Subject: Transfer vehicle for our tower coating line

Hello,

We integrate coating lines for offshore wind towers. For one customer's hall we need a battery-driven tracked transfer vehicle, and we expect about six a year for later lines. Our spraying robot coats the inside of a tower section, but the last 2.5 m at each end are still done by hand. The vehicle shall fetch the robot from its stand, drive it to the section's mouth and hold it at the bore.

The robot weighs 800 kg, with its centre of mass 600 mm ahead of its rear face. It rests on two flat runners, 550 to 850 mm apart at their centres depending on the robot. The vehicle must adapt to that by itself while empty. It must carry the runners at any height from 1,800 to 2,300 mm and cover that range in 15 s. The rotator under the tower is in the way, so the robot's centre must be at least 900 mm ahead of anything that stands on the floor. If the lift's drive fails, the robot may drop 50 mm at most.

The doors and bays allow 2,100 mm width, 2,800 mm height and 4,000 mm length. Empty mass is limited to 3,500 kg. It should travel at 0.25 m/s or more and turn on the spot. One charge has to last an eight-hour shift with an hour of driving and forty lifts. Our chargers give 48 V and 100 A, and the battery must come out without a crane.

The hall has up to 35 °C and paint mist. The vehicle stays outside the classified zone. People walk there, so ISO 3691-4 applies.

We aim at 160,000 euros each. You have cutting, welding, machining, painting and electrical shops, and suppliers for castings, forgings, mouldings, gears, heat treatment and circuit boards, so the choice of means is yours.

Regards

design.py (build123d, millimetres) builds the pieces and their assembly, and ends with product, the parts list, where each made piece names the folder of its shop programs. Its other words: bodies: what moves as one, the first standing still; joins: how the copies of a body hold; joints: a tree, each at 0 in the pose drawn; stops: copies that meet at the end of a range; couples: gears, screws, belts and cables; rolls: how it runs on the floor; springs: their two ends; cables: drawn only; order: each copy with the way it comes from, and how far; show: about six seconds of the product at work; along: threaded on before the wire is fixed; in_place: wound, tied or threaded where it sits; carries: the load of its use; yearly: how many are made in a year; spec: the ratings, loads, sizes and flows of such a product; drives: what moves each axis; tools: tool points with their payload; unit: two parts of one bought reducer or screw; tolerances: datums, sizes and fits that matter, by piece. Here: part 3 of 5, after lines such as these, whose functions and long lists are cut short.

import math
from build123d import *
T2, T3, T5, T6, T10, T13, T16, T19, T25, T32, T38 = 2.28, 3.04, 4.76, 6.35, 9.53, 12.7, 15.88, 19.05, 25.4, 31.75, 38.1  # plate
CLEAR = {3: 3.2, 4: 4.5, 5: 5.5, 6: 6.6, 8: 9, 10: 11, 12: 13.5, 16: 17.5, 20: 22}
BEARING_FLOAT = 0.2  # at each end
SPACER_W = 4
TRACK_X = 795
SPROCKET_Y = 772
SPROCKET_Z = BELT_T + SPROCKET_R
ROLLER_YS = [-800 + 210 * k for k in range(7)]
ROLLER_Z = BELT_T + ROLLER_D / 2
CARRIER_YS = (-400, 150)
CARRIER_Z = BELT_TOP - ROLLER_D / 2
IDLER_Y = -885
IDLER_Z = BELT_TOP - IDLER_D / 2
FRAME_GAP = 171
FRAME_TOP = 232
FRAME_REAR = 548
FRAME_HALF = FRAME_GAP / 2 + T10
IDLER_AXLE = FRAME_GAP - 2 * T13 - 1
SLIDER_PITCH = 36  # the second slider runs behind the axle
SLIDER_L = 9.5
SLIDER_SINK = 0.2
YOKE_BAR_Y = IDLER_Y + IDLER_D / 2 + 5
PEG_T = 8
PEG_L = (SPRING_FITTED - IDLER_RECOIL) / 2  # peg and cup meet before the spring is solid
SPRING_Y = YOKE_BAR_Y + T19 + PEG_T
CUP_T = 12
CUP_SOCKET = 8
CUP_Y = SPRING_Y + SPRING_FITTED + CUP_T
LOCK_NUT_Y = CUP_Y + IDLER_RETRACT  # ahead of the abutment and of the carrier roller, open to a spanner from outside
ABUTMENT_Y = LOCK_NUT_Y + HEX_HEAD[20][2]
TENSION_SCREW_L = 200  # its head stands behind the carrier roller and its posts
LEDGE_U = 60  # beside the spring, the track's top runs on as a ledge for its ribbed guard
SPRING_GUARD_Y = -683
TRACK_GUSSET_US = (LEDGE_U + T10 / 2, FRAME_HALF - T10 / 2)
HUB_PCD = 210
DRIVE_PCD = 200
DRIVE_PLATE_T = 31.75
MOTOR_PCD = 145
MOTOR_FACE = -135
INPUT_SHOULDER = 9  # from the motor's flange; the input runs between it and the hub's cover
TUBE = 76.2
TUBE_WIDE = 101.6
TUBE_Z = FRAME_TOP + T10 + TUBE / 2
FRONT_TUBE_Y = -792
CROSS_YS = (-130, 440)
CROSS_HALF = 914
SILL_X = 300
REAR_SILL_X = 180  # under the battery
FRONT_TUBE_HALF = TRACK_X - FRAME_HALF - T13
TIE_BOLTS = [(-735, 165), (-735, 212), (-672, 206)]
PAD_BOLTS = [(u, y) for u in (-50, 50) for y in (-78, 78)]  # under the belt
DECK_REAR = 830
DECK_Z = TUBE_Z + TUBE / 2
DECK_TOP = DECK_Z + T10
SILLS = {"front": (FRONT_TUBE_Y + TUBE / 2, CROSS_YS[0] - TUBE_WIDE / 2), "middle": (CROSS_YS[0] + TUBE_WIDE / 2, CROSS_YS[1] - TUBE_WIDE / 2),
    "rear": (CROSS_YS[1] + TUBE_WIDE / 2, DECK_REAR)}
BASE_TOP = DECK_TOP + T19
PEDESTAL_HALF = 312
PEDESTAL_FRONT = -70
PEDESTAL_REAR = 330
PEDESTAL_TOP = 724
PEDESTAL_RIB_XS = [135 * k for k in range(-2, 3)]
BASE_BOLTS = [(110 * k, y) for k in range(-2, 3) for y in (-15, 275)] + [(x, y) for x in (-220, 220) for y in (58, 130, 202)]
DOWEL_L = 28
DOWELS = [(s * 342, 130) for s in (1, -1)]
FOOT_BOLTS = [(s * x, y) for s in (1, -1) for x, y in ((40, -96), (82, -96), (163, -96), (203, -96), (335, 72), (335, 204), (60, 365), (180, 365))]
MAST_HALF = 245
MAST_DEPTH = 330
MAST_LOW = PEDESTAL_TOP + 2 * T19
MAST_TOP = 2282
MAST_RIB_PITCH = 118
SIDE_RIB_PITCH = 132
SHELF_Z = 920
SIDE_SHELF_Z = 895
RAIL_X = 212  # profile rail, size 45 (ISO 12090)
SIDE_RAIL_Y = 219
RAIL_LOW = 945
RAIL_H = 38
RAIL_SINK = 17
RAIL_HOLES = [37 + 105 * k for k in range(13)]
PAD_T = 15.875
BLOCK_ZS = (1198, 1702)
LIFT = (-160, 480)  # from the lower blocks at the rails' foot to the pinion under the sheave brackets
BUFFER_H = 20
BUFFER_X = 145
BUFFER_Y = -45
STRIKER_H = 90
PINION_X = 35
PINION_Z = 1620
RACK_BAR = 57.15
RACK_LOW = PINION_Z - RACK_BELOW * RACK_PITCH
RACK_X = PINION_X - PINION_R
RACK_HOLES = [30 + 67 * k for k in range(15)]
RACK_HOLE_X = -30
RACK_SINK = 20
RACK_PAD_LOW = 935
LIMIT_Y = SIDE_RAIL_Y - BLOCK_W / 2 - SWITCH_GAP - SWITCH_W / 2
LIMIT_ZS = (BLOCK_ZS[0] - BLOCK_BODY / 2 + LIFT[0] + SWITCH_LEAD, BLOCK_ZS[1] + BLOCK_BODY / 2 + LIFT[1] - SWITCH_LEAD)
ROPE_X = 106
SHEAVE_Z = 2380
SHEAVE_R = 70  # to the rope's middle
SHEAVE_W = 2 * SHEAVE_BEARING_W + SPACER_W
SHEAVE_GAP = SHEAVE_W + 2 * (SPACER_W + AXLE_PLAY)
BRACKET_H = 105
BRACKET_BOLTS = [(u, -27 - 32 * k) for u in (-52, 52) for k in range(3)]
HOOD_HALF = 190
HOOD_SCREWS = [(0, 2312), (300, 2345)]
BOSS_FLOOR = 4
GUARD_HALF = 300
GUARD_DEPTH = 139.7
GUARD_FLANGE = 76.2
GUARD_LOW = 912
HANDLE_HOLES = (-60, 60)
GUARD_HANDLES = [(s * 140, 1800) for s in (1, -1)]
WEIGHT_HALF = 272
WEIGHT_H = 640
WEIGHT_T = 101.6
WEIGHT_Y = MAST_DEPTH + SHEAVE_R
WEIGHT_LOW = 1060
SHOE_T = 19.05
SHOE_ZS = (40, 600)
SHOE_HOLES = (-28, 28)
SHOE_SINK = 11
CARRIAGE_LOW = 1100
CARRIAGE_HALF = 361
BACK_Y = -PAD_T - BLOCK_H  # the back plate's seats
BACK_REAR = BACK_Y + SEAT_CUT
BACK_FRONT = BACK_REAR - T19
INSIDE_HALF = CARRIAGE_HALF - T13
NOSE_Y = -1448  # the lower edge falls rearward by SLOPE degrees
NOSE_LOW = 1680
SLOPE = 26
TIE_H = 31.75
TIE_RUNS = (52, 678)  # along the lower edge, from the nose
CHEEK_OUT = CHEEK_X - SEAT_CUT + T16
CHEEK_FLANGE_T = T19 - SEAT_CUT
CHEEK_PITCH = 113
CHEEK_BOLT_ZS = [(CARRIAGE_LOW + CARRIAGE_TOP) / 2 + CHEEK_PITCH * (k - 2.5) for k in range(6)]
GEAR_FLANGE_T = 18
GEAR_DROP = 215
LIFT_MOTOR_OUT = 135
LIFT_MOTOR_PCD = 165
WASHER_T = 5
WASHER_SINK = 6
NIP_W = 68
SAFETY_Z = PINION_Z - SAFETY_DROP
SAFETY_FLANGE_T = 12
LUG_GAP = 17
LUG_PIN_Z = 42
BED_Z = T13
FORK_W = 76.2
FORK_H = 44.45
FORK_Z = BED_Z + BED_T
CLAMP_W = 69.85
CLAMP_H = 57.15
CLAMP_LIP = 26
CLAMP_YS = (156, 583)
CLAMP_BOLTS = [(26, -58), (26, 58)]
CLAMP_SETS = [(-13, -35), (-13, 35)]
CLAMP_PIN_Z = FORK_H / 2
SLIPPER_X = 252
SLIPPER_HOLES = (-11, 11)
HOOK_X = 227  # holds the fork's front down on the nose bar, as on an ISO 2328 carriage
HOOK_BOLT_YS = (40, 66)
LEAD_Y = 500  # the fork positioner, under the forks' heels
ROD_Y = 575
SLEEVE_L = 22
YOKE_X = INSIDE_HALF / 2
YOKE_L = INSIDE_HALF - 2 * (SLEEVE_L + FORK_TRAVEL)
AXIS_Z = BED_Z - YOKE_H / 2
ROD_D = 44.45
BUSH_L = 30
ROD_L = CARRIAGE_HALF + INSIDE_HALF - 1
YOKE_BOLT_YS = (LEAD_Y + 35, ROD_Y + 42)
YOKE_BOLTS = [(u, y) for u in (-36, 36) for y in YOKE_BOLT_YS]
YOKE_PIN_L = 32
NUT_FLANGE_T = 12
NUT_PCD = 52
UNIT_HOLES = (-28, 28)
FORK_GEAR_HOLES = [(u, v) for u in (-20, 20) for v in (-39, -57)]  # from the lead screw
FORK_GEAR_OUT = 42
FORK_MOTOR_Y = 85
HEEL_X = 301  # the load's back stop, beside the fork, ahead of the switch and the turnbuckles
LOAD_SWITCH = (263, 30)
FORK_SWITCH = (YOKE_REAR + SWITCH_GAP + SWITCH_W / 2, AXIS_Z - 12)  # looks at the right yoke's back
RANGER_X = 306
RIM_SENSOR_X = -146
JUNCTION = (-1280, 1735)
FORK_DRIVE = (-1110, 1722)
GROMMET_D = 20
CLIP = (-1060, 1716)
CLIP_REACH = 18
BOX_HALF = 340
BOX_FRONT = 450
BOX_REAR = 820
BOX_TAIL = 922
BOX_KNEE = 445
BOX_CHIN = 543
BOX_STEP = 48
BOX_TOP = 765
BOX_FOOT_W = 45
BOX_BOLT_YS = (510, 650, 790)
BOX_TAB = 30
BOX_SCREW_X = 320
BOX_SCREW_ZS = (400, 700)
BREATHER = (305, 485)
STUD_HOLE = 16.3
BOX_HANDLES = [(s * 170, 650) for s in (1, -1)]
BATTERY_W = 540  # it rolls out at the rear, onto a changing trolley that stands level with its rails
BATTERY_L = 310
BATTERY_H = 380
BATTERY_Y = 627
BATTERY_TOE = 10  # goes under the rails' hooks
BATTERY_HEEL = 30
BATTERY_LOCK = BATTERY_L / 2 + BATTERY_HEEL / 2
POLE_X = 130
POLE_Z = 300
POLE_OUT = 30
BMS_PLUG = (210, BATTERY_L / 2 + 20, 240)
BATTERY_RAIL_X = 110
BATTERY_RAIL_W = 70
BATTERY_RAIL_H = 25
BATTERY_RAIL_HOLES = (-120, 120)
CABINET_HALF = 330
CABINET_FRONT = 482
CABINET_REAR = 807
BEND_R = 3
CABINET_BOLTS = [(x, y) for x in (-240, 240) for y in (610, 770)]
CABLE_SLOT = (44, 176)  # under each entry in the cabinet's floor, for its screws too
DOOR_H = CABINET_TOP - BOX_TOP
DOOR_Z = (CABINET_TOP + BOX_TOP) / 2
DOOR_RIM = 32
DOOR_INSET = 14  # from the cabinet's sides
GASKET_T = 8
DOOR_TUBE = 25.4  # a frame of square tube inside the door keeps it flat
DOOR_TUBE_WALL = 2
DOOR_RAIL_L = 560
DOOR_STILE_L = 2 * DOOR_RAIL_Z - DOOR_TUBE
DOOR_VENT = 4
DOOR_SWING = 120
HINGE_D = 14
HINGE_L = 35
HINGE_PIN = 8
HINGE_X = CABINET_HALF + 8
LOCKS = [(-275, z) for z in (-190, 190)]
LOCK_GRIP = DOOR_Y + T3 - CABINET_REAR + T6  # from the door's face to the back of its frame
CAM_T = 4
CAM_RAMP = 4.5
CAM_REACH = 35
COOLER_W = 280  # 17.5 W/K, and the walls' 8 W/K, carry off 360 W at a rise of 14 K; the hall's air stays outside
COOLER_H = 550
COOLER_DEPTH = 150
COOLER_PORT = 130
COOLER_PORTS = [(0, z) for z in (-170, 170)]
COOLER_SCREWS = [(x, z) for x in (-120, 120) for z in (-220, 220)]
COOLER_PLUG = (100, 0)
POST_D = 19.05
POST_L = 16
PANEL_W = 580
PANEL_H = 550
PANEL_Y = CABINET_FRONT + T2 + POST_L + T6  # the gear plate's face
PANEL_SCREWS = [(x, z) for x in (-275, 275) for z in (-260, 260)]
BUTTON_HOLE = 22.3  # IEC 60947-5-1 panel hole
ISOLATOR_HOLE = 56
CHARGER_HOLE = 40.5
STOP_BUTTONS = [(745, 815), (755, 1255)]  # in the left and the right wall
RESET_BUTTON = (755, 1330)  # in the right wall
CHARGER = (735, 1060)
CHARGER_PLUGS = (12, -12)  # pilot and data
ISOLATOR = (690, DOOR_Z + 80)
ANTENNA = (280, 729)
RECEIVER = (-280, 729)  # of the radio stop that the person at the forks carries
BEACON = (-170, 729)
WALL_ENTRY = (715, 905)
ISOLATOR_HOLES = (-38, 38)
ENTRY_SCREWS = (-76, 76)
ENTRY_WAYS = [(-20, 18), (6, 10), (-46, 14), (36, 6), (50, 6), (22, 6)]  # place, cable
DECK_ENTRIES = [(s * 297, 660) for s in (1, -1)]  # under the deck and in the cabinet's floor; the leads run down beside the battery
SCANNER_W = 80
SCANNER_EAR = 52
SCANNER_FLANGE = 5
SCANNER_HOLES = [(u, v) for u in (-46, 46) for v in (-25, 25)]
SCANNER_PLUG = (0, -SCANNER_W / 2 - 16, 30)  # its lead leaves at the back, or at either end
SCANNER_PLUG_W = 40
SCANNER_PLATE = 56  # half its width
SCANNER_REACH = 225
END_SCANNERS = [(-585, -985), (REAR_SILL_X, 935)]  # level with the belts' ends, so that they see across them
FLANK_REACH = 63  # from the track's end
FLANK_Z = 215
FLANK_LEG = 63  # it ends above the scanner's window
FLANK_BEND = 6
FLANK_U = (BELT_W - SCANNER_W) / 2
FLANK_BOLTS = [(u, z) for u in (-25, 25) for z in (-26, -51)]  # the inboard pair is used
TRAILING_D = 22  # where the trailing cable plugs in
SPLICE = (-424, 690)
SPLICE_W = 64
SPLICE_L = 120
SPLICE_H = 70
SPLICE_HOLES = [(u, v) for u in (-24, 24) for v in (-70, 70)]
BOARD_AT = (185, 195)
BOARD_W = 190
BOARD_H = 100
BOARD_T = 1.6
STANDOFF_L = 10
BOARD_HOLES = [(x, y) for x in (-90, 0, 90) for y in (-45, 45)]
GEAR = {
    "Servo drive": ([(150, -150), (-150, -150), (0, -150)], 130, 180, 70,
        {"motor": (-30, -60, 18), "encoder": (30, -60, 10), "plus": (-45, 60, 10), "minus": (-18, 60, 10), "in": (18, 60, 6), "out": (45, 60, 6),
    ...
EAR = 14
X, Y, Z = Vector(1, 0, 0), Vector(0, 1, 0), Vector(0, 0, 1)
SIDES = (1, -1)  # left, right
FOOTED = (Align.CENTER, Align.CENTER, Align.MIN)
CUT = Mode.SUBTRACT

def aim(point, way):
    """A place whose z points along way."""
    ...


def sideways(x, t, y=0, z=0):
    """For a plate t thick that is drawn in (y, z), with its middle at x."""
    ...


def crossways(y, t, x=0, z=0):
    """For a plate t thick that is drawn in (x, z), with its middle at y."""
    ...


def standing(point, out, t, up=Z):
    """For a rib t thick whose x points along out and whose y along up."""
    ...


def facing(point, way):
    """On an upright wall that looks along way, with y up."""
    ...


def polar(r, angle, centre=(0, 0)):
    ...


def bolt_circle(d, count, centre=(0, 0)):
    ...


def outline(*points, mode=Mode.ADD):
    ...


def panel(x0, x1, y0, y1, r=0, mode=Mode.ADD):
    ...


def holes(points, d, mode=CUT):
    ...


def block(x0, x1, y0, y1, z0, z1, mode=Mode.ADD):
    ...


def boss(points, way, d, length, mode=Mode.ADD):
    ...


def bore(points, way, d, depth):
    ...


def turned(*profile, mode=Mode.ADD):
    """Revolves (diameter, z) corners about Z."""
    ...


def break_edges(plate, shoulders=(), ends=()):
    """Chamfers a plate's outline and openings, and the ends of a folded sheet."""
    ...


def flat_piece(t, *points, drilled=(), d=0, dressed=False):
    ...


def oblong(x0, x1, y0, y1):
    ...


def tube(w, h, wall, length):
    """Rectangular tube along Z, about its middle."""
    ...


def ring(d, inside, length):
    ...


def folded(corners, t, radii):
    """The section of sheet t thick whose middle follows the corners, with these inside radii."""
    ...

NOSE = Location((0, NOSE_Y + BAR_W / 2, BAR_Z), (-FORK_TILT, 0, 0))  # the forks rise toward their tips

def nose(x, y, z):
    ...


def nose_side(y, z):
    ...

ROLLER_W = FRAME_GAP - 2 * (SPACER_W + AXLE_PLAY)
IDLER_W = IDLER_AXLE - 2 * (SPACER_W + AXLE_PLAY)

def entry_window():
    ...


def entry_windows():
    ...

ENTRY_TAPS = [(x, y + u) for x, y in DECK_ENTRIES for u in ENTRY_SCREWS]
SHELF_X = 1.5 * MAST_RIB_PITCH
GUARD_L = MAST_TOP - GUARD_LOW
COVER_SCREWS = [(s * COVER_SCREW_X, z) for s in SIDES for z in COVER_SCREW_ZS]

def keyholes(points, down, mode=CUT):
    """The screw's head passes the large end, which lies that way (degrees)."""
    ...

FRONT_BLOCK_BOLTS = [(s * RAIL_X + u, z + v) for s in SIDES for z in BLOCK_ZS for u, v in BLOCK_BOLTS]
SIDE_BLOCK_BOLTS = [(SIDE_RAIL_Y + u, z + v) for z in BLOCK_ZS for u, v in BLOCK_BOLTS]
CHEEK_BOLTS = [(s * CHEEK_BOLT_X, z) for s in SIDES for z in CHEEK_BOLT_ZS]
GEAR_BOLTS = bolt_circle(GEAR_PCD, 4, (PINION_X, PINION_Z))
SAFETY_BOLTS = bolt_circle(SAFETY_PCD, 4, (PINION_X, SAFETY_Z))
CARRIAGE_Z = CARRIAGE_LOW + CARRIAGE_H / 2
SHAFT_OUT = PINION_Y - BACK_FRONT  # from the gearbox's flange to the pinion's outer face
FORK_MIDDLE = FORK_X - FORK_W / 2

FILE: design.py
def make_cable_clip():
    """Rubber-lined P-clip; its screw is at the origin, the cable runs along X."""
    with BuildPart() as p:
        block(-8, 8, -7, CLIP_REACH, 0, 2)
        boss([(-8, CLIP_REACH, 10.5)], X, 20, 16)
        bore([(-8, CLIP_REACH, 10.5)], X, 14.2, 16)
        bore([(0, 0, 0)], Z, CLEAR[5], 2)
    return p.part


def make_scanner():
    """It sweeps 275 degrees about +y, 85 from its foot."""
    half = SCANNER_W / 2
    with BuildPart() as p:
        with BuildSketch():
            panel(-SCANNER_EAR, SCANNER_EAR, -half, half, 6)
            holes(SCANNER_HOLES, CLEAR[5])
        extrude(amount=SCANNER_FLANGE)
        block(-half, half, -half, half, SCANNER_FLANGE, 65)
        turned((0, 65), (76, 65), (64, 96), (72, 96), (72, 101), (0, 101))
        block(-SCANNER_PLUG_W / 2, SCANNER_PLUG_W / 2, SCANNER_PLUG[1], -half, SCANNER_PLUG[2] - 10, SCANNER_PLUG[2] + 10)
    return p.part


def make_scanner_arm():
    """Welded under the frame's tubes."""
    return flat_piece(T10, *oblong(-SCANNER_PLATE, SCANNER_PLATE, -SCANNER_REACH, SCANNER_W / 2), drilled=SCANNER_HOLES, d=5, dressed=True)


FLANK_LINE = [(T5 / 2, -FLANK_LEG), (T5 / 2, T5 / 2), (FLANK_REACH + SCANNER_EAR, T5 / 2)]
FLANK_TAPS = [(FLANK_REACH + u, T5, v) for u, v in SCANNER_HOLES]


def make_scanner_shelf():
    """Bolted to the track's end; it comes off with its scanner to let the sprocket out."""
    with BuildPart() as p:
        extrude(folded(FLANK_LINE, T5, (FLANK_BEND,)), amount=SCANNER_W / 2, both=True)
        bore([(0, z, u) for u, z in FLANK_BOLTS], X, CLEAR[8], T5)
        bore(FLANK_TAPS, -Y, 5, T5)
    return p.part


def make_cable_entry():
    with BuildPart() as p:
        with BuildSketch():
            panel(ENTRY_SCREWS[0] - 10, ENTRY_SCREWS[1] + 10, -22, 22, 8)
            holes([(u, 0) for u in ENTRY_SCREWS], CLEAR[6])
            for u, d in ENTRY_WAYS:
                holes([(u, 0)], d + 0.4)
        extrude(amount=8)
    return p.part


SPLICE_GLANDS = [(0, WALL_ENTRY[0] + u - SPLICE[1], SPLICE_H) for u, _ in ENTRY_WAYS[:3]]


def make_splice_box():
    """Three leads from the cabinet come in at its top; the trailing cable plugs into its front."""
    with BuildPart() as p:
        with BuildSketch():
            RectangleRounded(SPLICE_W, SPLICE_L + 38, 4)
            holes(SPLICE_HOLES, CLEAR[6])
        extrude(amount=8)
        with BuildSketch():
            RectangleRounded(SPLICE_W, SPLICE_L, 6)
        extrude(amount=SPLICE_H)
        for gland, (_, d) in zip(SPLICE_GLANDS, ENTRY_WAYS):
            boss([gland], Z, d + 8, 18)
        boss([(0, -SPLICE_L / 2, SPLICE_H / 2)], -Y, TRAILING_D + 12, 40)
    return p.part


def make_battery():
    """Sealed pack with its own management and thermistors; a grip, two touch-proof plugs and a data plug at its rear, two lifting eyes on top."""
    rear = BATTERY_L / 2
    with BuildPart() as p:
        with BuildSketch():
            RectangleRounded(BATTERY_W, BATTERY_L, 10)
        extrude(amount=BATTERY_H)
        block(-BATTERY_RAIL_X - 40, BATTERY_RAIL_X + 40, -rear - BATTERY_TOE, rear + BATTERY_HEEL, 0, 8)
        bore([(s * BATTERY_RAIL_X, BATTERY_LOCK, 0) for s in SIDES], Z, CLEAR[8], 8)
        boss([(s * POLE_X, rear, POLE_Z) for s in SIDES], Y, 34, POLE_OUT)
        boss([BMS_PLUG], -Y, 16, BMS_PLUG[1] - rear)
        block(-80, 80, rear, rear + 50, 225, 245)
        block(-65, 65, rear, rear + 35, 225, 245, CUT)
        for s in SIDES:
            block(s * 200 - 25, s * 200 + 25, -5, 5, BATTERY_H, BATTERY_H + 22)
            bore([(s * 200, -5, BATTERY_H + 8)], Y, 14, 10)
    return p.part


def make_battery_rail():
    """Roller track with a hook at its front and a tapped block at its rear; its rollers are drawn as one with it"""
    front, rear, half = -BATTERY_L / 2 - BATTERY_TOE - 1, BATTERY_L / 2 + BATTERY_HEEL, BATTERY_RAIL_W / 2
    with BuildPart() as p:
        block(-half, half, front - 6, rear, 0, BATTERY_RAIL_H - 3)
        block(4 - half, half - 4, front, rear - BATTERY_HEEL, 4, BATTERY_RAIL_H, CUT)
        boss([(2 - half, 60 * k + 30, BATTERY_RAIL_H - 10) for k in range(-3, 2)], X, 20, BATTERY_RAIL_W - 4)
        block(-half, half, rear - BATTERY_HEEL, rear, 0, BATTERY_RAIL_H)
        block(-half, half, front - 6, front, 0, BATTERY_RAIL_H + 15)
        block(-half, half, front, front + BATTERY_TOE, BATTERY_RAIL_H + 9, BATTERY_RAIL_H + 15)
        bore([(0, y, 0) for y in BATTERY_RAIL_HOLES], Z, CLEAR[8], 4)
        bore([(0, BATTERY_LOCK, BATTERY_RAIL_H)], -Z, 8, 18)
    return p.part


BOX_LINE = [(BOX_REAR, DECK_TOP + 2), (BOX_REAR, BOX_KNEE), (BOX_TAIL - BOX_STEP, BOX_CHIN), (BOX_TAIL, BOX_CHIN), (BOX_TAIL, BOX_TOP)]
BOX_COVER_LINE, BOX_COVER_W = [(y - T3 / 2, z + T3 / 2 * (z == BOX_CHIN)) for y, z in BOX_LINE], 2 * (BOX_HALF - T3 - 1)
BOX_RADII = 3 * [BEND_R]
BOX_SCREWS = [(s * BOX_SCREW_X, y, z) for s in SIDES for y, z in zip((BOX_REAR, BOX_TAIL), BOX_SCREW_ZS)]
BOX_HANDLE_SCREWS = [(x + u, BOX_TAIL, z) for x, z in BOX_HANDLES for u in HANDLE_HOLES]


def make_box_side():
    return flat_piece(T3, (BOX_FRONT, DECK_TOP), (BOX_REAR, DECK_TOP), *BOX_LINE[1:-1], (BOX_TAIL, BOX_TOP - T6), (BOX_FRONT, BOX_TOP - T6),
        dressed=True)


def make_box_front():
    return flat_piece(T3, *oblong(T3 - BOX_HALF, BOX_HALF - T3, DECK_TOP, BOX_TOP - T6), drilled=[BREATHER], d=STUD_HOLE)


def make_breather():
    with BuildPart() as p:
        turned((0, -10), (16, -10), (16, 0), (26, 0), (26, 8), (20, 12), (0, 12))
        bore([(0, 0, -10)], Z, 10, 16)
        bore([(0, -13, 4)], Y, 3, 13)
    return p.part


def make_box_top():
    with BuildPart() as p:
        with BuildSketch():
            panel(-BOX_HALF, BOX_HALF, BOX_FRONT, BOX_TAIL - T3 - 1)  # the cover lifts past its rear edge
            holes(CABINET_BOLTS, 6)
            with Locations(*DECK_ENTRIES):
                RectangleRounded(*CABLE_SLOT, 15, mode=CUT)
        extrude(amount=T6)
        break_edges(p)
    return p.part


def make_box_foot():
    return flat_piece(T6, *oblong(-BOX_FOOT_W / 2, BOX_FOOT_W / 2, BOX_FRONT, BOX_REAR), drilled=[(0, y) for y in BOX_BOLT_YS], d=CLEAR[8],
        dressed=True)


def make_box_tab():
    half = BOX_HALF - T3 - BOX_SCREW_X
    return flat_piece(T6, *oblong(-half, half, -BOX_TAB / 2, BOX_TAB / 2), drilled=[(0, 0)], d=6)


def make_box_cover():
    with BuildPart() as p:
        extrude(folded(BOX_COVER_LINE, T3, BOX_RADII), amount=BOX_COVER_W / 2, both=True)
        break_edges(p, ends=(BOX_COVER_LINE[0], BOX_COVER_LINE[-1]))
        bore([(y, z, x) for x, y, z in BOX_SCREWS[::2] + BOX_HANDLE_SCREWS], -X, CLEAR[6], T3)
        with BuildSketch(Plane.YZ.offset(BOX_TAIL)):
            keyholes([(z, x) for x, _, z in BOX_SCREWS[1::2]], 180, Mode.ADD)
        extrude(amount=-T3, mode=CUT)
    return p.part


CABINET_LINE = [(s * (CABINET_HALF - T2 / 2), y)
    for s, y in ((-1, CABINET_REAR), (-1, CABINET_FRONT + T2 / 2), (1, CABINET_FRONT + T2 / 2), (1, CABINET_REAR))]
CABINET_INSIDE = CABINET_HALF - T2
BUTTONS = [*zip(SIDES, STOP_BUTTONS), (-1, RESET_BUTTON)]
ROOF_STUDS = [ANTENNA, RECEIVER, BEACON]

def make_cabinet_shell():
    """Front and sides in one, about the door's mid height."""
    with BuildPart() as p:
        extrude(folded(CABINET_LINE, T2, (BEND_R, BEND_R)), amount=DOOR_H / 2, both=True)
        break_edges(p, ends=(CABINET_LINE[0], CABINET_LINE[-1]))
        for s, (y, z) in BUTTONS:
            bore([(s * CABINET_HALF, y, z - DOOR_Z)], X * -s, BUTTON_HOLE, T2)
        bore([(-CABINET_HALF, ISOLATOR[0], ISOLATOR[1] - DOOR_Z)], X, ISOLATOR_HOLE, T2)
        bore([(-CABINET_HALF, CHARGER[0], CHARGER[1] - DOOR_Z)], X, CHARGER_HOLE, T2)
        bore([(-CABINET_HALF, y + u, z - DOOR_Z) for (y, z), spread in ((ISOLATOR, ISOLATOR_HOLES), (WALL_ENTRY, ENTRY_SCREWS)) for u in spread], X,
            CLEAR[6], T2)
        with BuildSketch(Plane.YZ.offset(-CABINET_HALF)):
            with Locations((WALL_ENTRY[0], WALL_ENTRY[1] - DOOR_Z)):
                panel(*entry_window())
        extrude(amount=T2, mode=CUT)
    return p.part


def cabinet_plan():
    outline((-CABINET_INSIDE, CABINET_REAR - T6), (-CABINET_INSIDE, CABINET_FRONT + T2 + 4), (4 - CABINET_INSIDE, CABINET_FRONT + T2),
        (CABINET_INSIDE - 4, CABINET_FRONT + T2), (CABINET_INSIDE, CABINET_FRONT + T2 + 4), (CABINET_INSIDE, CABINET_REAR - T6))


def make_cabinet_floor():
    with BuildPart() as p:
        with BuildSketch():
            cabinet_plan()
            holes(CABINET_BOLTS, CLEAR[6])
            holes(ENTRY_TAPS, 6)
            entry_windows()
        extrude(amount=T6)
    return p.part


def make_cabinet_roof():
    with BuildPart() as p:
        with BuildSketch():
            cabinet_plan()
            holes(ROOF_STUDS, STUD_HOLE)
        extrude(amount=T2)
    return p.part


def door_ring(t, inset=0):
    with BuildPart() as p:
        with BuildSketch():
            panel(inset - CABINET_INSIDE, CABINET_INSIDE - inset, inset - DOOR_H / 2, DOOR_H / 2 - inset)
            panel(DOOR_RIM - CABINET_HALF, CABINET_HALF - DOOR_RIM, DOOR_RIM - DOOR_H / 2, DOOR_H / 2 - DOOR_RIM, 6, CUT)
        extrude(amount=t)
    return p.part


def make_door_frame():
    with BuildPart() as p:
        add(door_ring(T6))
        break_edges(p)
    return p.part


def make_door_gasket():
    return door_ring(GASKET_T, DOOR_INSET)


def make_cabinet_door():
    with BuildPart() as p:
        with BuildSketch():
            RectangleRounded(2 * (CABINET_HALF - DOOR_INSET), DOOR_H - 2, 4)
            holes(LOCKS, BUTTON_HOLE)
            holes(COOLER_PORTS, COOLER_PORT)
            holes([COOLER_PLUG], GROMMET_D)
            holes(COOLER_SCREWS, CLEAR[6])
        extrude(amount=T3)
        break_edges(p)
    return p.part


def make_door_rail():
    return tube(DOOR_TUBE, DOOR_TUBE, DOOR_TUBE_WALL, DOOR_RAIL_L)


def make_door_stile():
    with BuildPart() as p:
        add(tube(DOOR_TUBE, DOOR_TUBE, DOOR_TUBE_WALL, DOOR_STILE_L))
        bore([(0, -DOOR_TUBE / 2, 0)], Y, DOOR_VENT, DOOR_TUBE_WALL + 1)
    return p.part


def make_tube_plug():
    inside = DOOR_TUBE - 2 * DOOR_TUBE_WALL + 0.04
    with BuildPart() as p:
        with BuildSketch():
            RectangleRounded(DOOR_TUBE, DOOR_TUBE, 1.5 * DOOR_TUBE_WALL)
        extrude(amount=2)
        with BuildSketch():
            RectangleRounded(inside, inside, DOOR_TUBE_WALL)
            Rectangle(inside - 4, inside - 4, mode=CUT)
        extrude(amount=-12)
    return p.part


def hinge_dog(angle, height, mode):
    with BuildSketch(Plane.XZ, mode=Mode.PRIVATE) as section:
        panel(0, HINGE_D / 2, 0, height)
    revolve(section.sketch, Axis.Z, angle, mode=mode)


def make_hinge_pin():
    """The lower half of a weld-on hinge; its dog ends the door's swing."""
    with BuildPart() as p:
        turned((0, -HINGE_L), (HINGE_D, -HINGE_L), (HINGE_D, 0), (HINGE_PIN, 0), (HINGE_PIN, 19), (HINGE_PIN - 2, 20), (0, 20))
        hinge_dog(90, 5, Mode.ADD)
        block(CABINET_HALF - HINGE_X, 0, -30, -6, -HINGE_L, -1)
    return p.part


def make_hinge_socket():
    with BuildPart() as p:
        Cylinder(HINGE_D / 2, HINGE_L, align=FOOTED)
        block(-45, 0, 0, 6, 6, HINGE_L)
        hinge_dog(90 + DOOR_SWING, 5.5, CUT)
        bore([(0, 0, 0)], Z, HINGE_PIN + 0.15, 22)
    return p.part


def make_door_lock():
    """z = 0 is the door's face."""
    with BuildPart() as p:
        turned((14.2, 0.2 - LOCK_GRIP), (22, 0.2 - LOCK_GRIP), (22, 0), (28, 0), (26, 5), (18.2, 5), (18.2, -3), (14.2, -3))
    return p.part


def make_lock_spindle():
    with BuildPart() as p:
        turned((0, -LOCK_GRIP), (14, -LOCK_GRIP), (14, -3), (18, -3), (18, -1), (0, -1))
        block(-4, 4, -4, 4, -1, 5)  # for the key
        block(-4, 4, -4, 4, 0.3 - LOCK_GRIP - CAM_T, -LOCK_GRIP)
        bore([(0, 0, -LOCK_GRIP - CAM_T)], Z, 5, 11)
    return p.part


def make_lock_cam():
    """Its wings are bent back, to draw the door onto its gasket."""
    with BuildPart() as p:
        with BuildSketch(Plane.YZ.offset(-10)):
            wing = [(7, 0), (17, 1.5 - CAM_RAMP), (17, CAM_T - CAM_RAMP), (5, CAM_T)]
            outline(*wing, *[(-u, v) for u, v in wing[::-1]])
        extrude(amount=10 + CAM_REACH)
        block(-4.05, 4.05, -4.05, 4.05, 0, CAM_T, CUT)
    return p.part


def make_heat_exchanger():
    """Two fans and a sealed core; z = 0 is the door's face, and the hall's air passes the louvres."""
    with BuildPart() as p:
        with BuildSketch():
            RectangleRounded(COOLER_W, COOLER_H, 10)
        extrude(amount=COOLER_DEPTH)
        bore([(*c, 0) for c in COOLER_PORTS], Z, COOLER_PORT, 20)
        bore([(*c, 0) for c in COOLER_SCREWS], Z, 6, 12)
        boss([(-COOLER_PLUG[0], COOLER_PLUG[1], 0)], -Z, 16, 16)
        with BuildSketch(Plane.XY.offset(COOLER_DEPTH)):
            with Locations(*COOLER_PORTS), GridLocations(0, 20, 1, 6):
                Rectangle(COOLER_W - 80, 8)
        extrude(amount=-10, mode=CUT)
    return p.part


def make_panel_post():
    return ring(POST_D, 6, POST_L)


def ears(name):
    return [(0, s * (GEAR[name][2] / 2 + EAR / 2)) for s in SIDES]


GEAR_TAPS = [(x + u, z + v) for name, (places, *_) in GEAR.items() for x, z in places for u, v in ears(name)]
BOARD_TAPS = [(BOARD_AT[0] + u, BOARD_AT[1] + v) for u, v in BOARD_HOLES]


def make_gear_plate():
    """Spreads the drives' heat."""
    with BuildPart() as p:
        with BuildSketch():
            RectangleRounded(PANEL_W, PANEL_H, 6)
            holes(PANEL_SCREWS, CLEAR[6])
            holes(GEAR_TAPS, 5)
            holes(BOARD_TAPS, 3)
        extrude(amount=T6)
    return p.part


def make_control_gear(name):
    """A bought unit with two ears and keyed sockets on its face; it is drawn as seen from the door."""
    _, w, h, depth, sockets = GEAR[name]
    with BuildPart() as p:
        block(-w / 2, w / 2, -h / 2, h / 2, 0, depth)
        block(-14, 14, -h / 2 - EAR, h / 2 + EAR, 0, 4)
        bore([(*c, 0) for c in ears(name)], Z, CLEAR[5], 4)
        for x, z, d in sockets.values():
            boss([(-x, z, depth)], Z, d + 7, 14)
    return p.part


def make_interface_board():
    with BuildPart() as p:
        with BuildSketch():
            Rectangle(BOARD_W, BOARD_H)
            holes(BOARD_HOLES, CLEAR[3])
        extrude(amount=BOARD_T)
    return p.part


def make_standoff():
    with BuildPart() as p:
        with BuildSketch():
            RegularPolygon(2.75, 6, major_radius=False)
        extrude(amount=STANDOFF_L)
        boss([(0, 0, 0)], -Z, 3, 5)
        bore([(0, 0, STANDOFF_L)], -Z, 3, 7)
    return p.part


def make_stop_button():
    with BuildPart() as p:
        turned((0, -48), (21, -48), (21, -12), (22, -12), (22, 0), (30, 0), (30, 10), (20, 10), (20, 20), (58, 22), (58, 30), (40, 38), (0, 40))
    return p.part


def make_reset_button():
    with BuildPart() as p:
        turned((0, -48), (21, -48), (21, -12), (22, -12), (22, 0), (30, 0), (30, 10), (23, 10), (23, 12), (0, 12))
    return p.part


def make_stop_receiver():
    with BuildPart() as p:
        turned((0, -16), (16, -16), (16, 0), (64, 0), (64, 45), (14, 52), (12, 120), (0, 122))
    return p.part


def make_beacon():
    with BuildPart() as p:
        turned((0, -16), (16, -16), (16, 0), (70, 0), (70, 35), (64, 35), (58, 92), (44, 100), (0, 100))
    return p.part


def make_charging_socket():
    """With its screw cap on; two studs and two small plugs at its back."""
    with BuildPart() as p:
        turned((0, -40), (37, -40), (37, -14), (40, -14), (40, 0), (52, 0), (52, 5), (46, 5), (46, 28), (0, 28))
        boss([(0, v, -40) for v in (-10, 10)], -Z, 14, 12)
        boss([(u, 0, -40) for u in CHARGER_PLUGS], -Z, 9, 12)
    return p.part


def make_antenna():
    with BuildPart() as p:
        turned((0, -16), (16, -16), (16, 0), (26, 0), (26, 6), (14, 10), (12, 42), (0, 44))
    return p.part


def make_isolator():
    """Its face is z = 0, its knob stands through the wall at +z."""
    with BuildPart() as p:
        block(-48, 48, -36, 36, -45, 0)
        turned((0, 0), (54, 0), (54, 12), (0, 12))
        block(-6, 6, -25, 25, 12, 32)
        bore([(u, 0, 0) for u in ISOLATOR_HOLES], -Z, 6, 12)
        boss([(u, 0, -45) for u in (-22, 22)], -Z, 22, 14)
    return p.part


# ---------------------------------------------------------------- where each copy stands, and on which body
PLACES, CARRIED_BY = {}, {}
HANDS = ("left", "right")


def place(name, places, body="frame"):
    """With several bodies, the copies are shared out among them in order."""
    places, bodies = list(places), [body] if isinstance(body, str) else body
    PLACES[name], CARRIED_BY[name] = places, [bodies[k * len(bodies) // len(places)] for k in range(len(places))]


def placed(name, piece):
    return [spot * piece for spot in PLACES[name]]


def each(thing):
    return [f"{hand} {thing}" for hand in HANDS]


def track_x(s, outward=0):
    return s * (TRACK_X + outward)


def ends(hubs, length, way):
    """A place at each end of hubs of that length, looking outward (1) or inward (-1)."""
    return [hub * aim((0, 0, e * length / 2), Z * e * way) for hub in hubs for e in SIDES]


PLATE_U = (FRAME_GAP + T10) / 2
ROLLER_SPOTS = [(y, ROLLER_Z) for y in ROLLER_YS] + [(y, CARRIER_Z) for y in CARRIER_YS]
ROLLERS = [aim((track_x(s), y, z), X) for s in SIDES for y, z in ROLLER_SPOTS]
ROLLER_BODIES = [f"{hand} roller {k + 1}" for hand in HANDS for k in range(len(ROLLER_SPOTS))]
IDLERS = [aim((track_x(s), IDLER_Y, IDLER_Z), X) for s in SIDES]
REAR_SLIDERS = [hub * Pos(SLIDER_PITCH, 0, 0) for hub in IDLERS]
WHEEL_DRIVES = [aim((track_x(s), SPROCKET_Y, SPROCKET_Z), X * s) for s in SIDES]
TRAVEL_MOTORS = [drive * Pos(0, 0, MOTOR_FACE) for drive in WHEEL_DRIVES]

place("Track belt", [aim((track_x(s), 0, 0), X) for s in SIDES])
place("Outer track plate", [sideways(track_x(s, PLATE_U), T10) for s in SIDES])
place("Inner track plate", [sideways(track_x(s, -PLATE_U), T10) for s in SIDES])
place("Track top", [Pos(TRACK_X, 0, FRAME_TOP - T19), Location((-TRACK_X, 0, FRAME_TOP), (0, 180, 0))])
place("Track end", [standing((track_x(s), FRAME_REAR + T13 / 2, 0), X * s, T13) for s in SIDES])
place("Abutment", [crossways(ABUTMENT_Y + T19 / 2, T19, track_x(s), IDLER_Z) for s in SIDES])
place("Spring guard", [crossways(SPRING_GUARD_Y + T10 / 2, T10, track_x(s, (FRAME_HALF + LEDGE_U) / 2)) for s in SIDES])
place("Track gusset", [standing((track_x(s, u), SPRING_GUARD_Y + T10, FRAME_TOP), Y, T10) for s in SIDES for u in TRACK_GUSSET_US]
    + [standing((track_x(s, 84), CROSS_YS[1] - TUBE_WIDE / 2, FRAME_TOP + T10), -Y, T10) for s in SIDES])
place("Carrier post", [sideways(track_x(s, e * PLATE_U), T10, y, CARRIER_Z) for s in SIDES for e in SIDES for y in CARRIER_YS])
place("Drive plate", [sideways(track_x(s, -FRAME_HALF - DRIVE_PLATE_T / 2), DRIVE_PLATE_T, SPROCKET_Y, SPROCKET_Z) for s in SIDES])
place("Roller", ROLLERS, ROLLER_BODIES)
place("Roller axle", ROLLERS)
place("Axle washer", ends(ROLLERS, 2 * FRAME_HALF, 1))
place("Axle bolt", ends(ROLLERS, 2 * (FRAME_HALF + 3), 1))
place("Idler", IDLERS, each("idler"))
place("Idler axle", IDLERS, each("tensioner"))
place("Tension arm", [hub * Pos(0, 0, e * (IDLER_AXLE + T13) / 2 - T13 / 2) for hub in IDLERS for e in SIDES], each("tensioner"))
place("Tension bar", [crossways(YOKE_BAR_Y + T19 / 2, T19, track_x(s), IDLER_Z) for s in SIDES], each("tensioner"))
place("Slider", [spot for pair in zip(IDLERS, REAR_SLIDERS) for spot in ends(pair, IDLER_AXLE + 2 * T13, 1)], each("tensioner"))
place("Idler bolt", ends(IDLERS, IDLER_AXLE + 2 * (T13 + SLIDER_L - SLIDER_SINK), 1), each("tensioner"))
place("Slider bolt", ends(REAR_SLIDERS, IDLER_AXLE + 2 * (T13 + SLIDER_L - SLIDER_SINK), 1), each("tensioner"))
place("Spring peg", [aim((track_x(s), SPRING_Y - PEG_T, IDLER_Z), Y) for s in SIDES], each("tensioner"))
place("Track spring", [aim((track_x(s), SPRING_Y, IDLER_Z), Y) for s in SIDES], each("tensioner"))
place("Spring cup", [aim((track_x(s), CUP_Y, IDLER_Z), -Y) for s in SIDES])
place("Cage screw", [cup * Pos(0, 0, CUP_T + PEG_L) for cup in PLACES["Spring cup"]])
place("Tension screw", [aim((track_x(s), CUP_Y - CUP_SOCKET + TENSION_SCREW_L, IDLER_Z), Y) for s in SIDES])
place("Tension nut", [aim((track_x(s), LOCK_NUT_Y, IDLER_Z), Y) for s in SIDES])
place("Wheel gearbox", WHEEL_DRIVES)
place("Wheel hub", WHEEL_DRIVES, each("sprocket"))
place("Wheel input", [motor * Pos(0, 0, INPUT_SHOULDER + BEARING_FLOAT) for motor in TRAVEL_MOTORS], each("rotor"))
place("Travel motor", TRAVEL_MOTORS)
place("Travel rotor", TRAVEL_MOTORS, each("rotor"))
place("Sprocket", [sideways(track_x(s), T25, SPROCKET_Y, SPROCKET_Z) for s in SIDES], each("sprocket"))
place("Sprocket bolt", [drive * Pos(*c, T25 / 2) for drive in WHEEL_DRIVES for c in bolt_circle(HUB_PCD, 8)], each("sprocket"))
place("Wheel gearbox screw", [drive * aim((*c, -FRAME_HALF - DRIVE_PLATE_T), -Z) for drive in WHEEL_DRIVES for c in bolt_circle(DRIVE_PCD, 8)])
place("Travel motor screw", [motor * aim((*c, -12), -Z) for motor in TRAVEL_MOTORS for c in bolt_circle(MOTOR_PCD, 4)])

place("Cross tube", [aim((0, y, TUBE_Z), X) for y in CROSS_YS])
place("Front tube", [aim((0, FRONT_TUBE_Y, TUBE_Z), X)])
for which, span in SILLS.items():
    place(f"{which.title()} sill", [aim((s * (REAR_SILL_X if which == "rear" else SILL_X), sum(span) / 2, TUBE_Z), -Y) for s in SIDES])
place("Tube cap", [aim((s * CROSS_HALF, y, TUBE_Z), X * s) for y in CROSS_YS for s in SIDES])
place("Sill cap", [aim((s * REAR_SILL_X, DECK_REAR, TUBE_Z), Y) for s in SIDES])
place("Track pad", [Pos(track_x(s), y, FRAME_TOP) for y in CROSS_YS for s in SIDES])
place("Tie plate", [sideways(s * (FRONT_TUBE_HALF + T13 / 2), T13) for s in SIDES])
place("Deck", [Pos(0, 0, DECK_Z)])
place("Pad bolt", [Pos(track_x(s, u), y + v, FRAME_TOP + T10) for s in SIDES for y in CROSS_YS for u, v in PAD_BOLTS])
place("Tie bolt", [aim((s * FRONT_TUBE_HALF, y, z), X * -s) for s in SIDES for y, z in TIE_BOLTS])
place("Tie nut", [aim((track_x(s, -FRAME_GAP / 2), y, z), X * s) for s in SIDES for y, z in TIE_BOLTS])

place("Base plate", [Pos(0, 0, DECK_TOP)])
place("Pedestal wall", [crossways(y, T19, 0, BASE_TOP) for y in (PEDESTAL_FRONT + T19 / 2, PEDESTAL_REAR - T19 / 2)])
place("Pedestal side", [sideways(s * (PEDESTAL_HALF - T19 / 2), T19, 0, BASE_TOP) for s in SIDES])
place("Pedestal rib", [sideways(x, T19, 0, BASE_TOP) for x in PEDESTAL_RIB_XS])
place("Pedestal flange", [Pos(0, 0, PEDESTAL_TOP)])
place("Base bolt", [Pos(*c, BASE_TOP) for c in BASE_BOLTS])
place("Dowel", [Pos(*c, BASE_TOP - DOWEL_L) for c in DOWELS])
place("Base nut", [aim((*c, DECK_Z), -Z) for c in BASE_BOLTS])

RAILS = [facing((s * RAIL_X, 0, RAIL_LOW), -Y) for s in SIDES] + [facing((s * MAST_HALF, SIDE_RAIL_Y, RAIL_LOW), X * s) for s in SIDES]
RACK = facing((RACK_X, -PAD_T, RACK_LOW), -Y)
LUG_Z = CARRIAGE_LOW + STRIKER_H + LIFT[1] + BUFFER_H
LIMITS = [facing((-MAST_HALF, LIMIT_Y, z), -X) for z in LIMIT_ZS]
GUARD_Y = MAST_DEPTH + GUARD_DEPTH / 2
place("Mast foot", [Pos(0, 0, PEDESTAL_TOP + T19)])
place("Foot bolt", [Pos(*c, MAST_LOW) for c in FOOT_BOLTS])
place("Mast wall", [crossways(y, T13, 0, MAST_LOW) for y in (T13 / 2, MAST_DEPTH - T13 / 2)])
place("Left mast side", [sideways(MAST_HALF - T13 / 2, T13, 0, MAST_LOW)])
place("Right mast side", [sideways(T13 / 2 - MAST_HALF, T13, 0, MAST_LOW)])
place("Mast cap", [Pos(0, 0, MAST_TOP - T13)])
place("Mast rib", [standing((MAST_RIB_PITCH * k, 0, MAST_LOW), -Y, T13) for k in range(-2, 3)]
    + [standing((s * MAST_HALF, T13 / 2 + SIDE_RIB_PITCH * k, MAST_LOW), X * s, T13) for s in SIDES for k in range(3)])
place("Buffer shelf", [Pos(SHELF_X, 0, SHELF_Z - T13), Location((-SHELF_X, 0, SHELF_Z), (0, 180, 0))])
place("Shelf gusset", [standing((s * SHELF_X, 0, SHELF_Z - T13), -Y, T10, -Z) for s in SIDES])
place("Side shelf", [Pos(s * (MAST_HALF + 30), T13 / 2 + 1.5 * SIDE_RIB_PITCH, SIDE_SHELF_Z - T10) for s in SIDES])
place("Buffer lug", [Pos(s * BUFFER_X, 0, LUG_Z) for s in SIDES])
place("Bracket ledge", [Pos(0, 0, MAST_TOP - BRACKET_H)])
place("Buffer", [aim((s * BUFFER_X, BUFFER_Y, z), way) for z, way in ((SHELF_Z, Z), (LUG_Z, -Z)) for s in SIDES])
place("Rail pad", RAILS)
place("Rail", [rail * Pos(0, 0, PAD_T) for rail in RAILS])
place("Rail screw", [rail * Pos(0, y, PAD_T + RAIL_H - RAIL_SINK) for rail in RAILS for y in RAIL_HOLES])
place("Guide block", [rail * Pos(0, z - RAIL_LOW, PAD_T) for rail in RAILS for z in BLOCK_ZS], "carriage")
place("Rack pad", [facing((RACK_X + RACK_HOLE_X, 0, RACK_PAD_LOW), -Y)])
place("Rack", [RACK])
place("Rack screw", [RACK * Pos(RACK_HOLE_X, y, RACK_BAR - RACK_SINK) for y in RACK_HOLES])
place("Left guard", [Location((GUARD_HALF, GUARD_Y, GUARD_LOW + GUARD_L / 2), 90)])
place("Right guard", [Location((-GUARD_HALF, GUARD_Y, GUARD_LOW + GUARD_L / 2), -90)])
place("Guard floor", [Pos(s * (GUARD_HALF - GUARD_FLANGE / 2), GUARD_Y, GUARD_LOW - T13) for s in SIDES])
place("Guard cover", [crossways(MAST_DEPTH + GUARD_DEPTH + T2 / 2, T2)])
place("Guard screw", [aim((x, MAST_DEPTH + GUARD_DEPTH + T2, z), Y) for x, z in COVER_SCREWS])
HANDLES = [aim((x, y, z), Y) for y, spots in ((MAST_DEPTH + GUARD_DEPTH + T2, GUARD_HANDLES), (BOX_TAIL, BOX_HANDLES)) for x, z in spots]
place("Handle", HANDLES)
place("Handle screw", [handle * aim((u, 0, -t), -Z) for handle, t in zip(HANDLES, (T2, T2, T3, T3)) for u in HANDLE_HOLES])

BRACKETS = [Location((s * ROPE_X, y, MAST_TOP), turn) for s in SIDES for y, turn in ((0, 0), (MAST_DEPTH, 180))]
SHEAVES = [bracket * aim((0, 0, SHEAVE_Z - MAST_TOP), X) for bracket in BRACKETS]
SHEAVE_BODIES = [f"{hand} {end} sheave" for hand in HANDS for end in ("front", "rear")]
SHOES = [facing((s * WEIGHT_HALF, WEIGHT_Y, WEIGHT_LOW + z), X * s) for s in SIDES for z in SHOE_ZS]
place("Bracket plate", [bracket * facing((0, 0, 0), -Y) for bracket in BRACKETS])
place("Bracket shelf", BRACKETS)
place("Bracket rib", [bracket * standing((u, -T13, 0), -Y, T10, -Z) for bracket in BRACKETS for u in (-24, 24)])
place("Sheave cheek", [bracket * sideways(e * (SHEAVE_GAP + T10) / 2, T10, 0, SHEAVE_Z - MAST_TOP) for bracket in BRACKETS for e in SIDES])
place("Bracket bolt", [bracket * aim((u, -T13, v), -Y) for bracket in BRACKETS for u, v in BRACKET_BOLTS])
place("Sheave", SHEAVES, SHEAVE_BODIES)
place("Sheave pin", [hub * Pos(0, 0, -SHEAVE_GAP / 2 - T10) for hub in SHEAVES])
place("Pin washer", [hub * Pos(0, 0, SHEAVE_GAP / 2 + T10) for hub in SHEAVES])
place("Pin bolt", [hub * Pos(0, 0, SHEAVE_GAP / 2 + T10 + 3) for hub in SHEAVES])
place("Hood mount", [sideways(s * (HOOD_HALF - T3 - T13 / 2), T13) for s in SIDES])
place("Hood side", [sideways(s * (HOOD_HALF - T3 / 2), T3) for s in SIDES])
place("Hood roof", [aim((0, 0, 0), X)])
place("Hood boss", [aim((s * HOOD_HALF, *HOOD_SCREWS[1]), X * s) for s in SIDES])
place("Hood bolt", [aim((s * HOOD_HALF, *HOOD_SCREWS[0]), X * s) for s in SIDES])
place("Boss bolt", [aim((s * (HOOD_HALF + BOSS_FLOOR), *HOOD_SCREWS[1]), X * s) for s in SIDES])
place("Counterweight", [crossways(WEIGHT_Y, WEIGHT_T, 0, WEIGHT_LOW)], "counterweight")
place("Weight shoe", SHOES, "counterweight")
place("Shoe washer", [shoe * Pos(u, 0, SHOE_T - SHOE_SINK) for shoe in SHOES for u in SHOE_HOLES], "counterweight")
place("Shoe screw", [shoe * Pos(u, 0, SHOE_T - SHOE_SINK + 2) for shoe in SHOES for u in SHOE_HOLES], "counterweight")
place("Rope stud", [Pos(s * ROPE_X, WEIGHT_Y, WEIGHT_LOW + WEIGHT_H) for s in SIDES], "counterweight")

# Every wheel has a bearing and a spacer in each end; a sheave has a third spacer between its bearings.
place("Bearing outer", ends(ROLLERS, ROLLER_W, -1) + ends(IDLERS, IDLER_W, -1), ROLLER_BODIES + each("idler"))
place("Bearing inner", PLACES["Bearing outer"], ["frame"] * len(ROLLERS) + each("tensioner"))
place("Bearing spacer", ends(ROLLERS, ROLLER_W, 1) + ends(IDLERS, IDLER_W, 1), CARRIED_BY["Bearing inner"])
place("Sheave bearing outer", ends(SHEAVES, SHEAVE_W, -1), SHEAVE_BODIES)
place("Sheave bearing inner", PLACES["Sheave bearing outer"])
place("Sheave spacer", ends(SHEAVES, SHEAVE_W, 1) + [hub * Pos(0, 0, -SPACER_W / 2) for hub in SHEAVES])

DOWNHILL = Vector(0, *polar(1, -SLOPE))
TIES = [Plane(Vector(0, NOSE_Y, NOSE_LOW) + DOWNHILL * run, x_dir=DOWNHILL, z_dir=X).location * Pos(0, TIE_H / 2, 0) for run in TIE_RUNS]
GEARBOX = facing((PINION_X, BACK_FRONT, PINION_Z), -Y)
LIFT_MOTOR = GEARBOX * aim((0, -GEAR_DROP, LIFT_MOTOR_OUT), Y)
SAFETY = facing((PINION_X, BACK_FRONT, SAFETY_Z), -Y)
PINIONS, PINION_BODIES = [spot * Pos(0, 0, -SHAFT_OUT) for spot in (GEARBOX, SAFETY)], ["pinion", "safety pinion"]
EYE = Vector(nose_side(0, LUG_PIN_Z))


def rope_run(lift):
    """With the carriage raised by lift: the rope's angle, and its length from the eye to the front sheave's top."""
    reach = Vector(0, SHEAVE_Z - lift) - EYE
    angle = math.atan2(reach.Y, reach.X) + math.asin(SHEAVE_R / reach.length)
    return math.degrees(angle), math.sqrt(reach.length**2 - SHEAVE_R**2) + angle * SHEAVE_R


ROPE_WAY = Vector(0, *polar(1, rope_run(0)[0]))
place("Carriage back", [crossways(BACK_REAR - T19 / 2, T19)], "carriage")
place("Left carriage side", [sideways(CARRIAGE_HALF - T13 / 2, T13)], "carriage")
place("Right carriage side", [sideways(T13 / 2 - CARRIAGE_HALF, T13)], "carriage")
place("Nose bar", [NOSE], "carriage")
place("Nose tie", TIES[:1], "carriage")
place("Middle tie", TIES[1:], "carriage")
place("Rod socket", [NOSE * aim((INSIDE_HALF, ROD_Y, AXIS_Z), -X)], "carriage")
place("Rope lug", [NOSE * sideways(s * ROPE_X + e * (LUG_GAP + T10) / 2, T10) for s in SIDES for e in SIDES], "carriage")
place("Striker", [sideways(s * BUFFER_X, T32, BACK_REAR, CARRIAGE_LOW) for s in SIDES], "carriage")
place("Pinion guard", [aim((PINION_X, BACK_REAR + NIP_W / 2, PINION_Z), -Y)], "carriage")
place("Pinion shield", [crossways(BACK_REAR + T6 / 2, T6, PINION_X, PINION_Z)], "carriage")
place("Safety brake", [SAFETY], "carriage")
place("Safety shaft", [SAFETY], "safety pinion")
place("Safety brake bolt", [aim((x, BACK_FRONT - SAFETY_FLANGE_T, z), -Y) for x, z in SAFETY_BOLTS], "carriage")
place("Rope bolt", [NOSE * aim((s * (ROPE_X + LUG_GAP / 2 + T10), 0, LUG_PIN_Z), X * s) for s in SIDES], "carriage")
place("Rope nut", [NOSE * aim((s * (ROPE_X - LUG_GAP / 2 - T10), 0, LUG_PIN_Z), X * -s) for s in SIDES], "carriage")
place("Turnbuckle", [aim(nose(s * ROPE_X, 0, LUG_PIN_Z), ROPE_WAY) for s in SIDES], each("rope end"))
place("Cheek", [aim((s * CHEEK_OUT, 0, CARRIAGE_Z), X * -s) for s in SIDES], "carriage")
place("Cheek flange", [Plane((s * CHEEK_OUT, BACK_Y + CHEEK_FLANGE_T, CARRIAGE_Z), x_dir=X * s, z_dir=-Y).location for s in SIDES], "carriage")
place("Cheek gusset", [standing((s * CHEEK_OUT, BACK_Y + CHEEK_FLANGE_T, z + CHEEK_PITCH / 2), X * s, T10, Y) for s in SIDES
    for z in CHEEK_BOLT_ZS[:-1]], "carriage")
place("Block screw", [aim((x, BACK_FRONT, z), -Y) for x, z in FRONT_BLOCK_BOLTS], "carriage")
place("Cheek screw", [aim((x, BACK_FRONT, z), -Y) for x, z in CHEEK_BOLTS], "carriage")
place("Cheek bolt", [aim((s * CHEEK_OUT, y, z), X * s) for s in SIDES for y, z in SIDE_BLOCK_BOLTS], "carriage")
place("Lift gearbox", [GEARBOX], "carriage")
place("Lift gearbox bolt", [aim((x, BACK_FRONT - GEAR_FLANGE_T, z), -Y) for x, z in GEAR_BOLTS], "carriage")
place("Lift output", [GEARBOX], "pinion")
place("Pinion", PINIONS, PINION_BODIES)
place("Pinion washer", [spot * aim((0, 0, WASHER_SINK), -Z) for spot in PINIONS], PINION_BODIES)
place("Pinion bolt", [spot * aim((0, 0, WASHER_SINK - WASHER_T), -Z) for spot in PINIONS], PINION_BODIES)
place("Lift motor", [LIFT_MOTOR], "carriage")
place("Lift motor screw", [LIFT_MOTOR * aim((*c, -12), -Z) for c in bolt_circle(LIFT_MOTOR_PCD, 4)], "carriage")
place("Lift rotor", [LIFT_MOTOR], "lift rotor")
place("Lift input", [LIFT_MOTOR * Pos(0, 0, 7)], "lift rotor")

FORKS = each("fork")
CLAMPS = [NOSE * Location((s * FORK_MIDDLE + e * FORK_W / 2, y, FORK_Z), 90 - 90 * e) for s in SIDES for e in SIDES for y in CLAMP_YS]
NUTS = [NOSE * aim((s * (YOKE_X - YOKE_L / 2), LEAD_Y, AXIS_Z), X * s) for s in SIDES]
UNITS = [NOSE * aim((s * INSIDE_HALF, LEAD_Y, AXIS_Z), X * -s) for s in SIDES]
SLEEVE_XS = (0, -SLEEVE_L, -INSIDE_HALF)
FORK_GEARBOX = NOSE * facing((-CARRIAGE_HALF, LEAD_Y, AXIS_Z), -X)
FORK_MOTOR = FORK_GEARBOX * aim((FORK_MOTOR_Y, 0, FORK_GEAR_OUT), -X)
place("Fork", [NOSE * Pos(s * FORK_MIDDLE, 0, FORK_Z) for s in SIDES], FORKS)
place("Fork bed", [NOSE * Pos(0, 0, BED_Z), NOSE * Location((0, 0, FORK_Z), (0, 180, 0))], FORKS)
place("Fork heel", [NOSE * sideways(s * HEEL_X, T19, 0, FORK_Z) for s in SIDES], FORKS)
place("Fork clamp", CLAMPS, FORKS)
place("Clamp bolt", [clamp * Pos(*c, CLAMP_H) for clamp in CLAMPS for c in CLAMP_BOLTS], FORKS)
place("Clamp screw", [clamp * Pos(*c, FORK_H + 35) for clamp in CLAMPS for c in CLAMP_SETS], FORKS)
place("Clamp nut", [clamp * Pos(*c, CLAMP_H) for clamp in CLAMPS for c in CLAMP_SETS], FORKS)
place("Heel screw", [clamp * aim((CLAMP_W - CLAMP_LIP, 0, CLAMP_PIN_Z), X) for clamp in CLAMPS], FORKS)
place("Slipper", [NOSE * Pos(s * SLIPPER_X, 0, 0) for s in SIDES], FORKS)
place("Slipper screw", [NOSE * Pos(s * SLIPPER_X + u, 0, FORK_Z) for s in SIDES for u in SLIPPER_HOLES], FORKS)
place("Fork hook", [NOSE * sideways(s * HOOK_X, T38) for s in SIDES], FORKS)
place("Hook bolt", [NOSE * Pos(s * HOOK_X, y, FORK_Z) for s in SIDES for y in HOOK_BOLT_YS], FORKS)
place("Fork yoke", [NOSE * aim((s * YOKE_X, 0, AXIS_Z), X) for s in SIDES], FORKS)
place("Yoke bolt", [NOSE * Pos(s * YOKE_X + u, y, FORK_Z) for s in SIDES for u, y in YOKE_BOLTS], FORKS)
place("Yoke pin", [NOSE * Pos(s * YOKE_X, y, FORK_Z - YOKE_PIN_L) for s in SIDES for y in YOKE_BOLT_YS], FORKS)

place("Yoke bush", ends([NOSE * aim((s * YOKE_X, ROD_Y, AXIS_Z), X) for s in SIDES], YOKE_L - 2 * BUSH_L, 1), FORKS)
place("Left lead nut", NUTS[:1], FORKS[0])
place("Right lead nut", NUTS[1:], FORKS[1])
place("Lead nut screw", [nut * aim((*c, -NUT_FLANGE_T), -Z) for nut in NUTS for c in bolt_circle(NUT_PCD, 4)], FORKS)
place("Guide rod", [NOSE * aim((ROD_L / 2 - CARRIAGE_HALF, ROD_Y, AXIS_Z), X)], "carriage")
place("Stop sleeve", [NOSE * Plane((x, ROD_Y, AXIS_Z), x_dir=Z, z_dir=X).location for x in SLEEVE_XS], "carriage")
place("Sleeve screw", [NOSE * Pos(x + SLEEVE_L / 2, ROD_Y, AXIS_Z + ROD_D / 2 + 8) for x in SLEEVE_XS], "carriage")
place("Lead screw", [NOSE * facing((0, LEAD_Y, AXIS_Z), -X)], "fork screw")
place("Flange bearing", UNITS, "carriage")
place("Flange bearing ring", [unit * Pos(0, 0, 1) for unit in UNITS], "fork screw")
place("Flange bearing screw", [unit * Pos(u, 0, 7) for unit in UNITS for u in UNIT_HOLES], "carriage")
place("Fork gearbox", [FORK_GEARBOX], "carriage")
place("Fork gearbox screw", [FORK_GEARBOX * Pos(*c, 8) for c in FORK_GEAR_HOLES], "carriage")
place("Fork output", [FORK_GEARBOX * Pos(0, 0, 1)], "fork screw")
place("Fork input", [FORK_MOTOR * Pos(0, 0, 5)], "fork rotor")
place("Fork motor", [FORK_MOTOR], "carriage")
place("Fork rotor", [FORK_MOTOR], "fork rotor")
place("Fork motor screw", [FORK_MOTOR * aim((*c, -7), -Z) for c in bolt_circle(70, 4)], "carriage")

SWITCHES = [*LIMITS, NOSE * facing((-INSIDE_HALF, *FORK_SWITCH), X),
    *[NOSE * Location((s * LOAD_SWITCH[0], LOAD_SWITCH[1], FORK_Z), 90) for s in SIDES]]
SWITCH_BODIES = ["frame", "frame", "carriage", *FORKS]
RANGERS = [TIES[0] * aim((0, -TIE_H / 2, s * RANGER_X), -Y) for s in SIDES]
RIM_SENSOR = TIES[0] * aim((0, -TIE_H / 2, RIM_SENSOR_X), -Y)
JUNCTION_BOX = facing((INSIDE_HALF, *JUNCTION), -X)
FORK_DRIVE_SPOT = facing((INSIDE_HALF, *FORK_DRIVE), -X)
SPLICE_BOX = Pos(*SPLICE, DECK_TOP)
SCANNER_SPOTS = [Plane(at, x_dir=look.cross(up), z_dir=up).location for at, up, look in (  # front, rear, left, right
    *[((*c, TUBE_Z - TUBE / 2 - T10), -Z, Y * -s) for c, s in zip(END_SCANNERS, SIDES)],
    *[((track_x(s, FLANK_U), FRAME_REAR + T13 + FLANK_REACH, FLANK_Z), -Z, X * s) for s in SIDES])]
ENTRIES = [*[Plane((*c, DECK_Z), x_dir=-Y, z_dir=-Z).location for c in DECK_ENTRIES], aim((-CABINET_HALF, *WALL_ENTRY), -X),
    *[Plane((*c, BOX_TOP + T6), x_dir=-Y, z_dir=Z).location for c in DECK_ENTRIES]]
CLIP_SPOT = facing((-INSIDE_HALF, *CLIP), X)
CHARGER_SPOT = facing((-CABINET_HALF, *CHARGER), -X)
GEAR_SPOTS = {name: [facing((x, PANEL_Y, DOOR_Z + z), Y) for x, z in places] for name, (places, *_) in GEAR.items()}
BOARD = facing((BOARD_AT[0], PANEL_Y + STANDOFF_L, DOOR_Z + BOARD_AT[1]), Y)
ISOLATOR_SPOT = facing((-CABINET_INSIDE, *ISOLATOR), -X)
BATTERY = Pos(0, BATTERY_Y, DECK_TOP + BATTERY_RAIL_H)
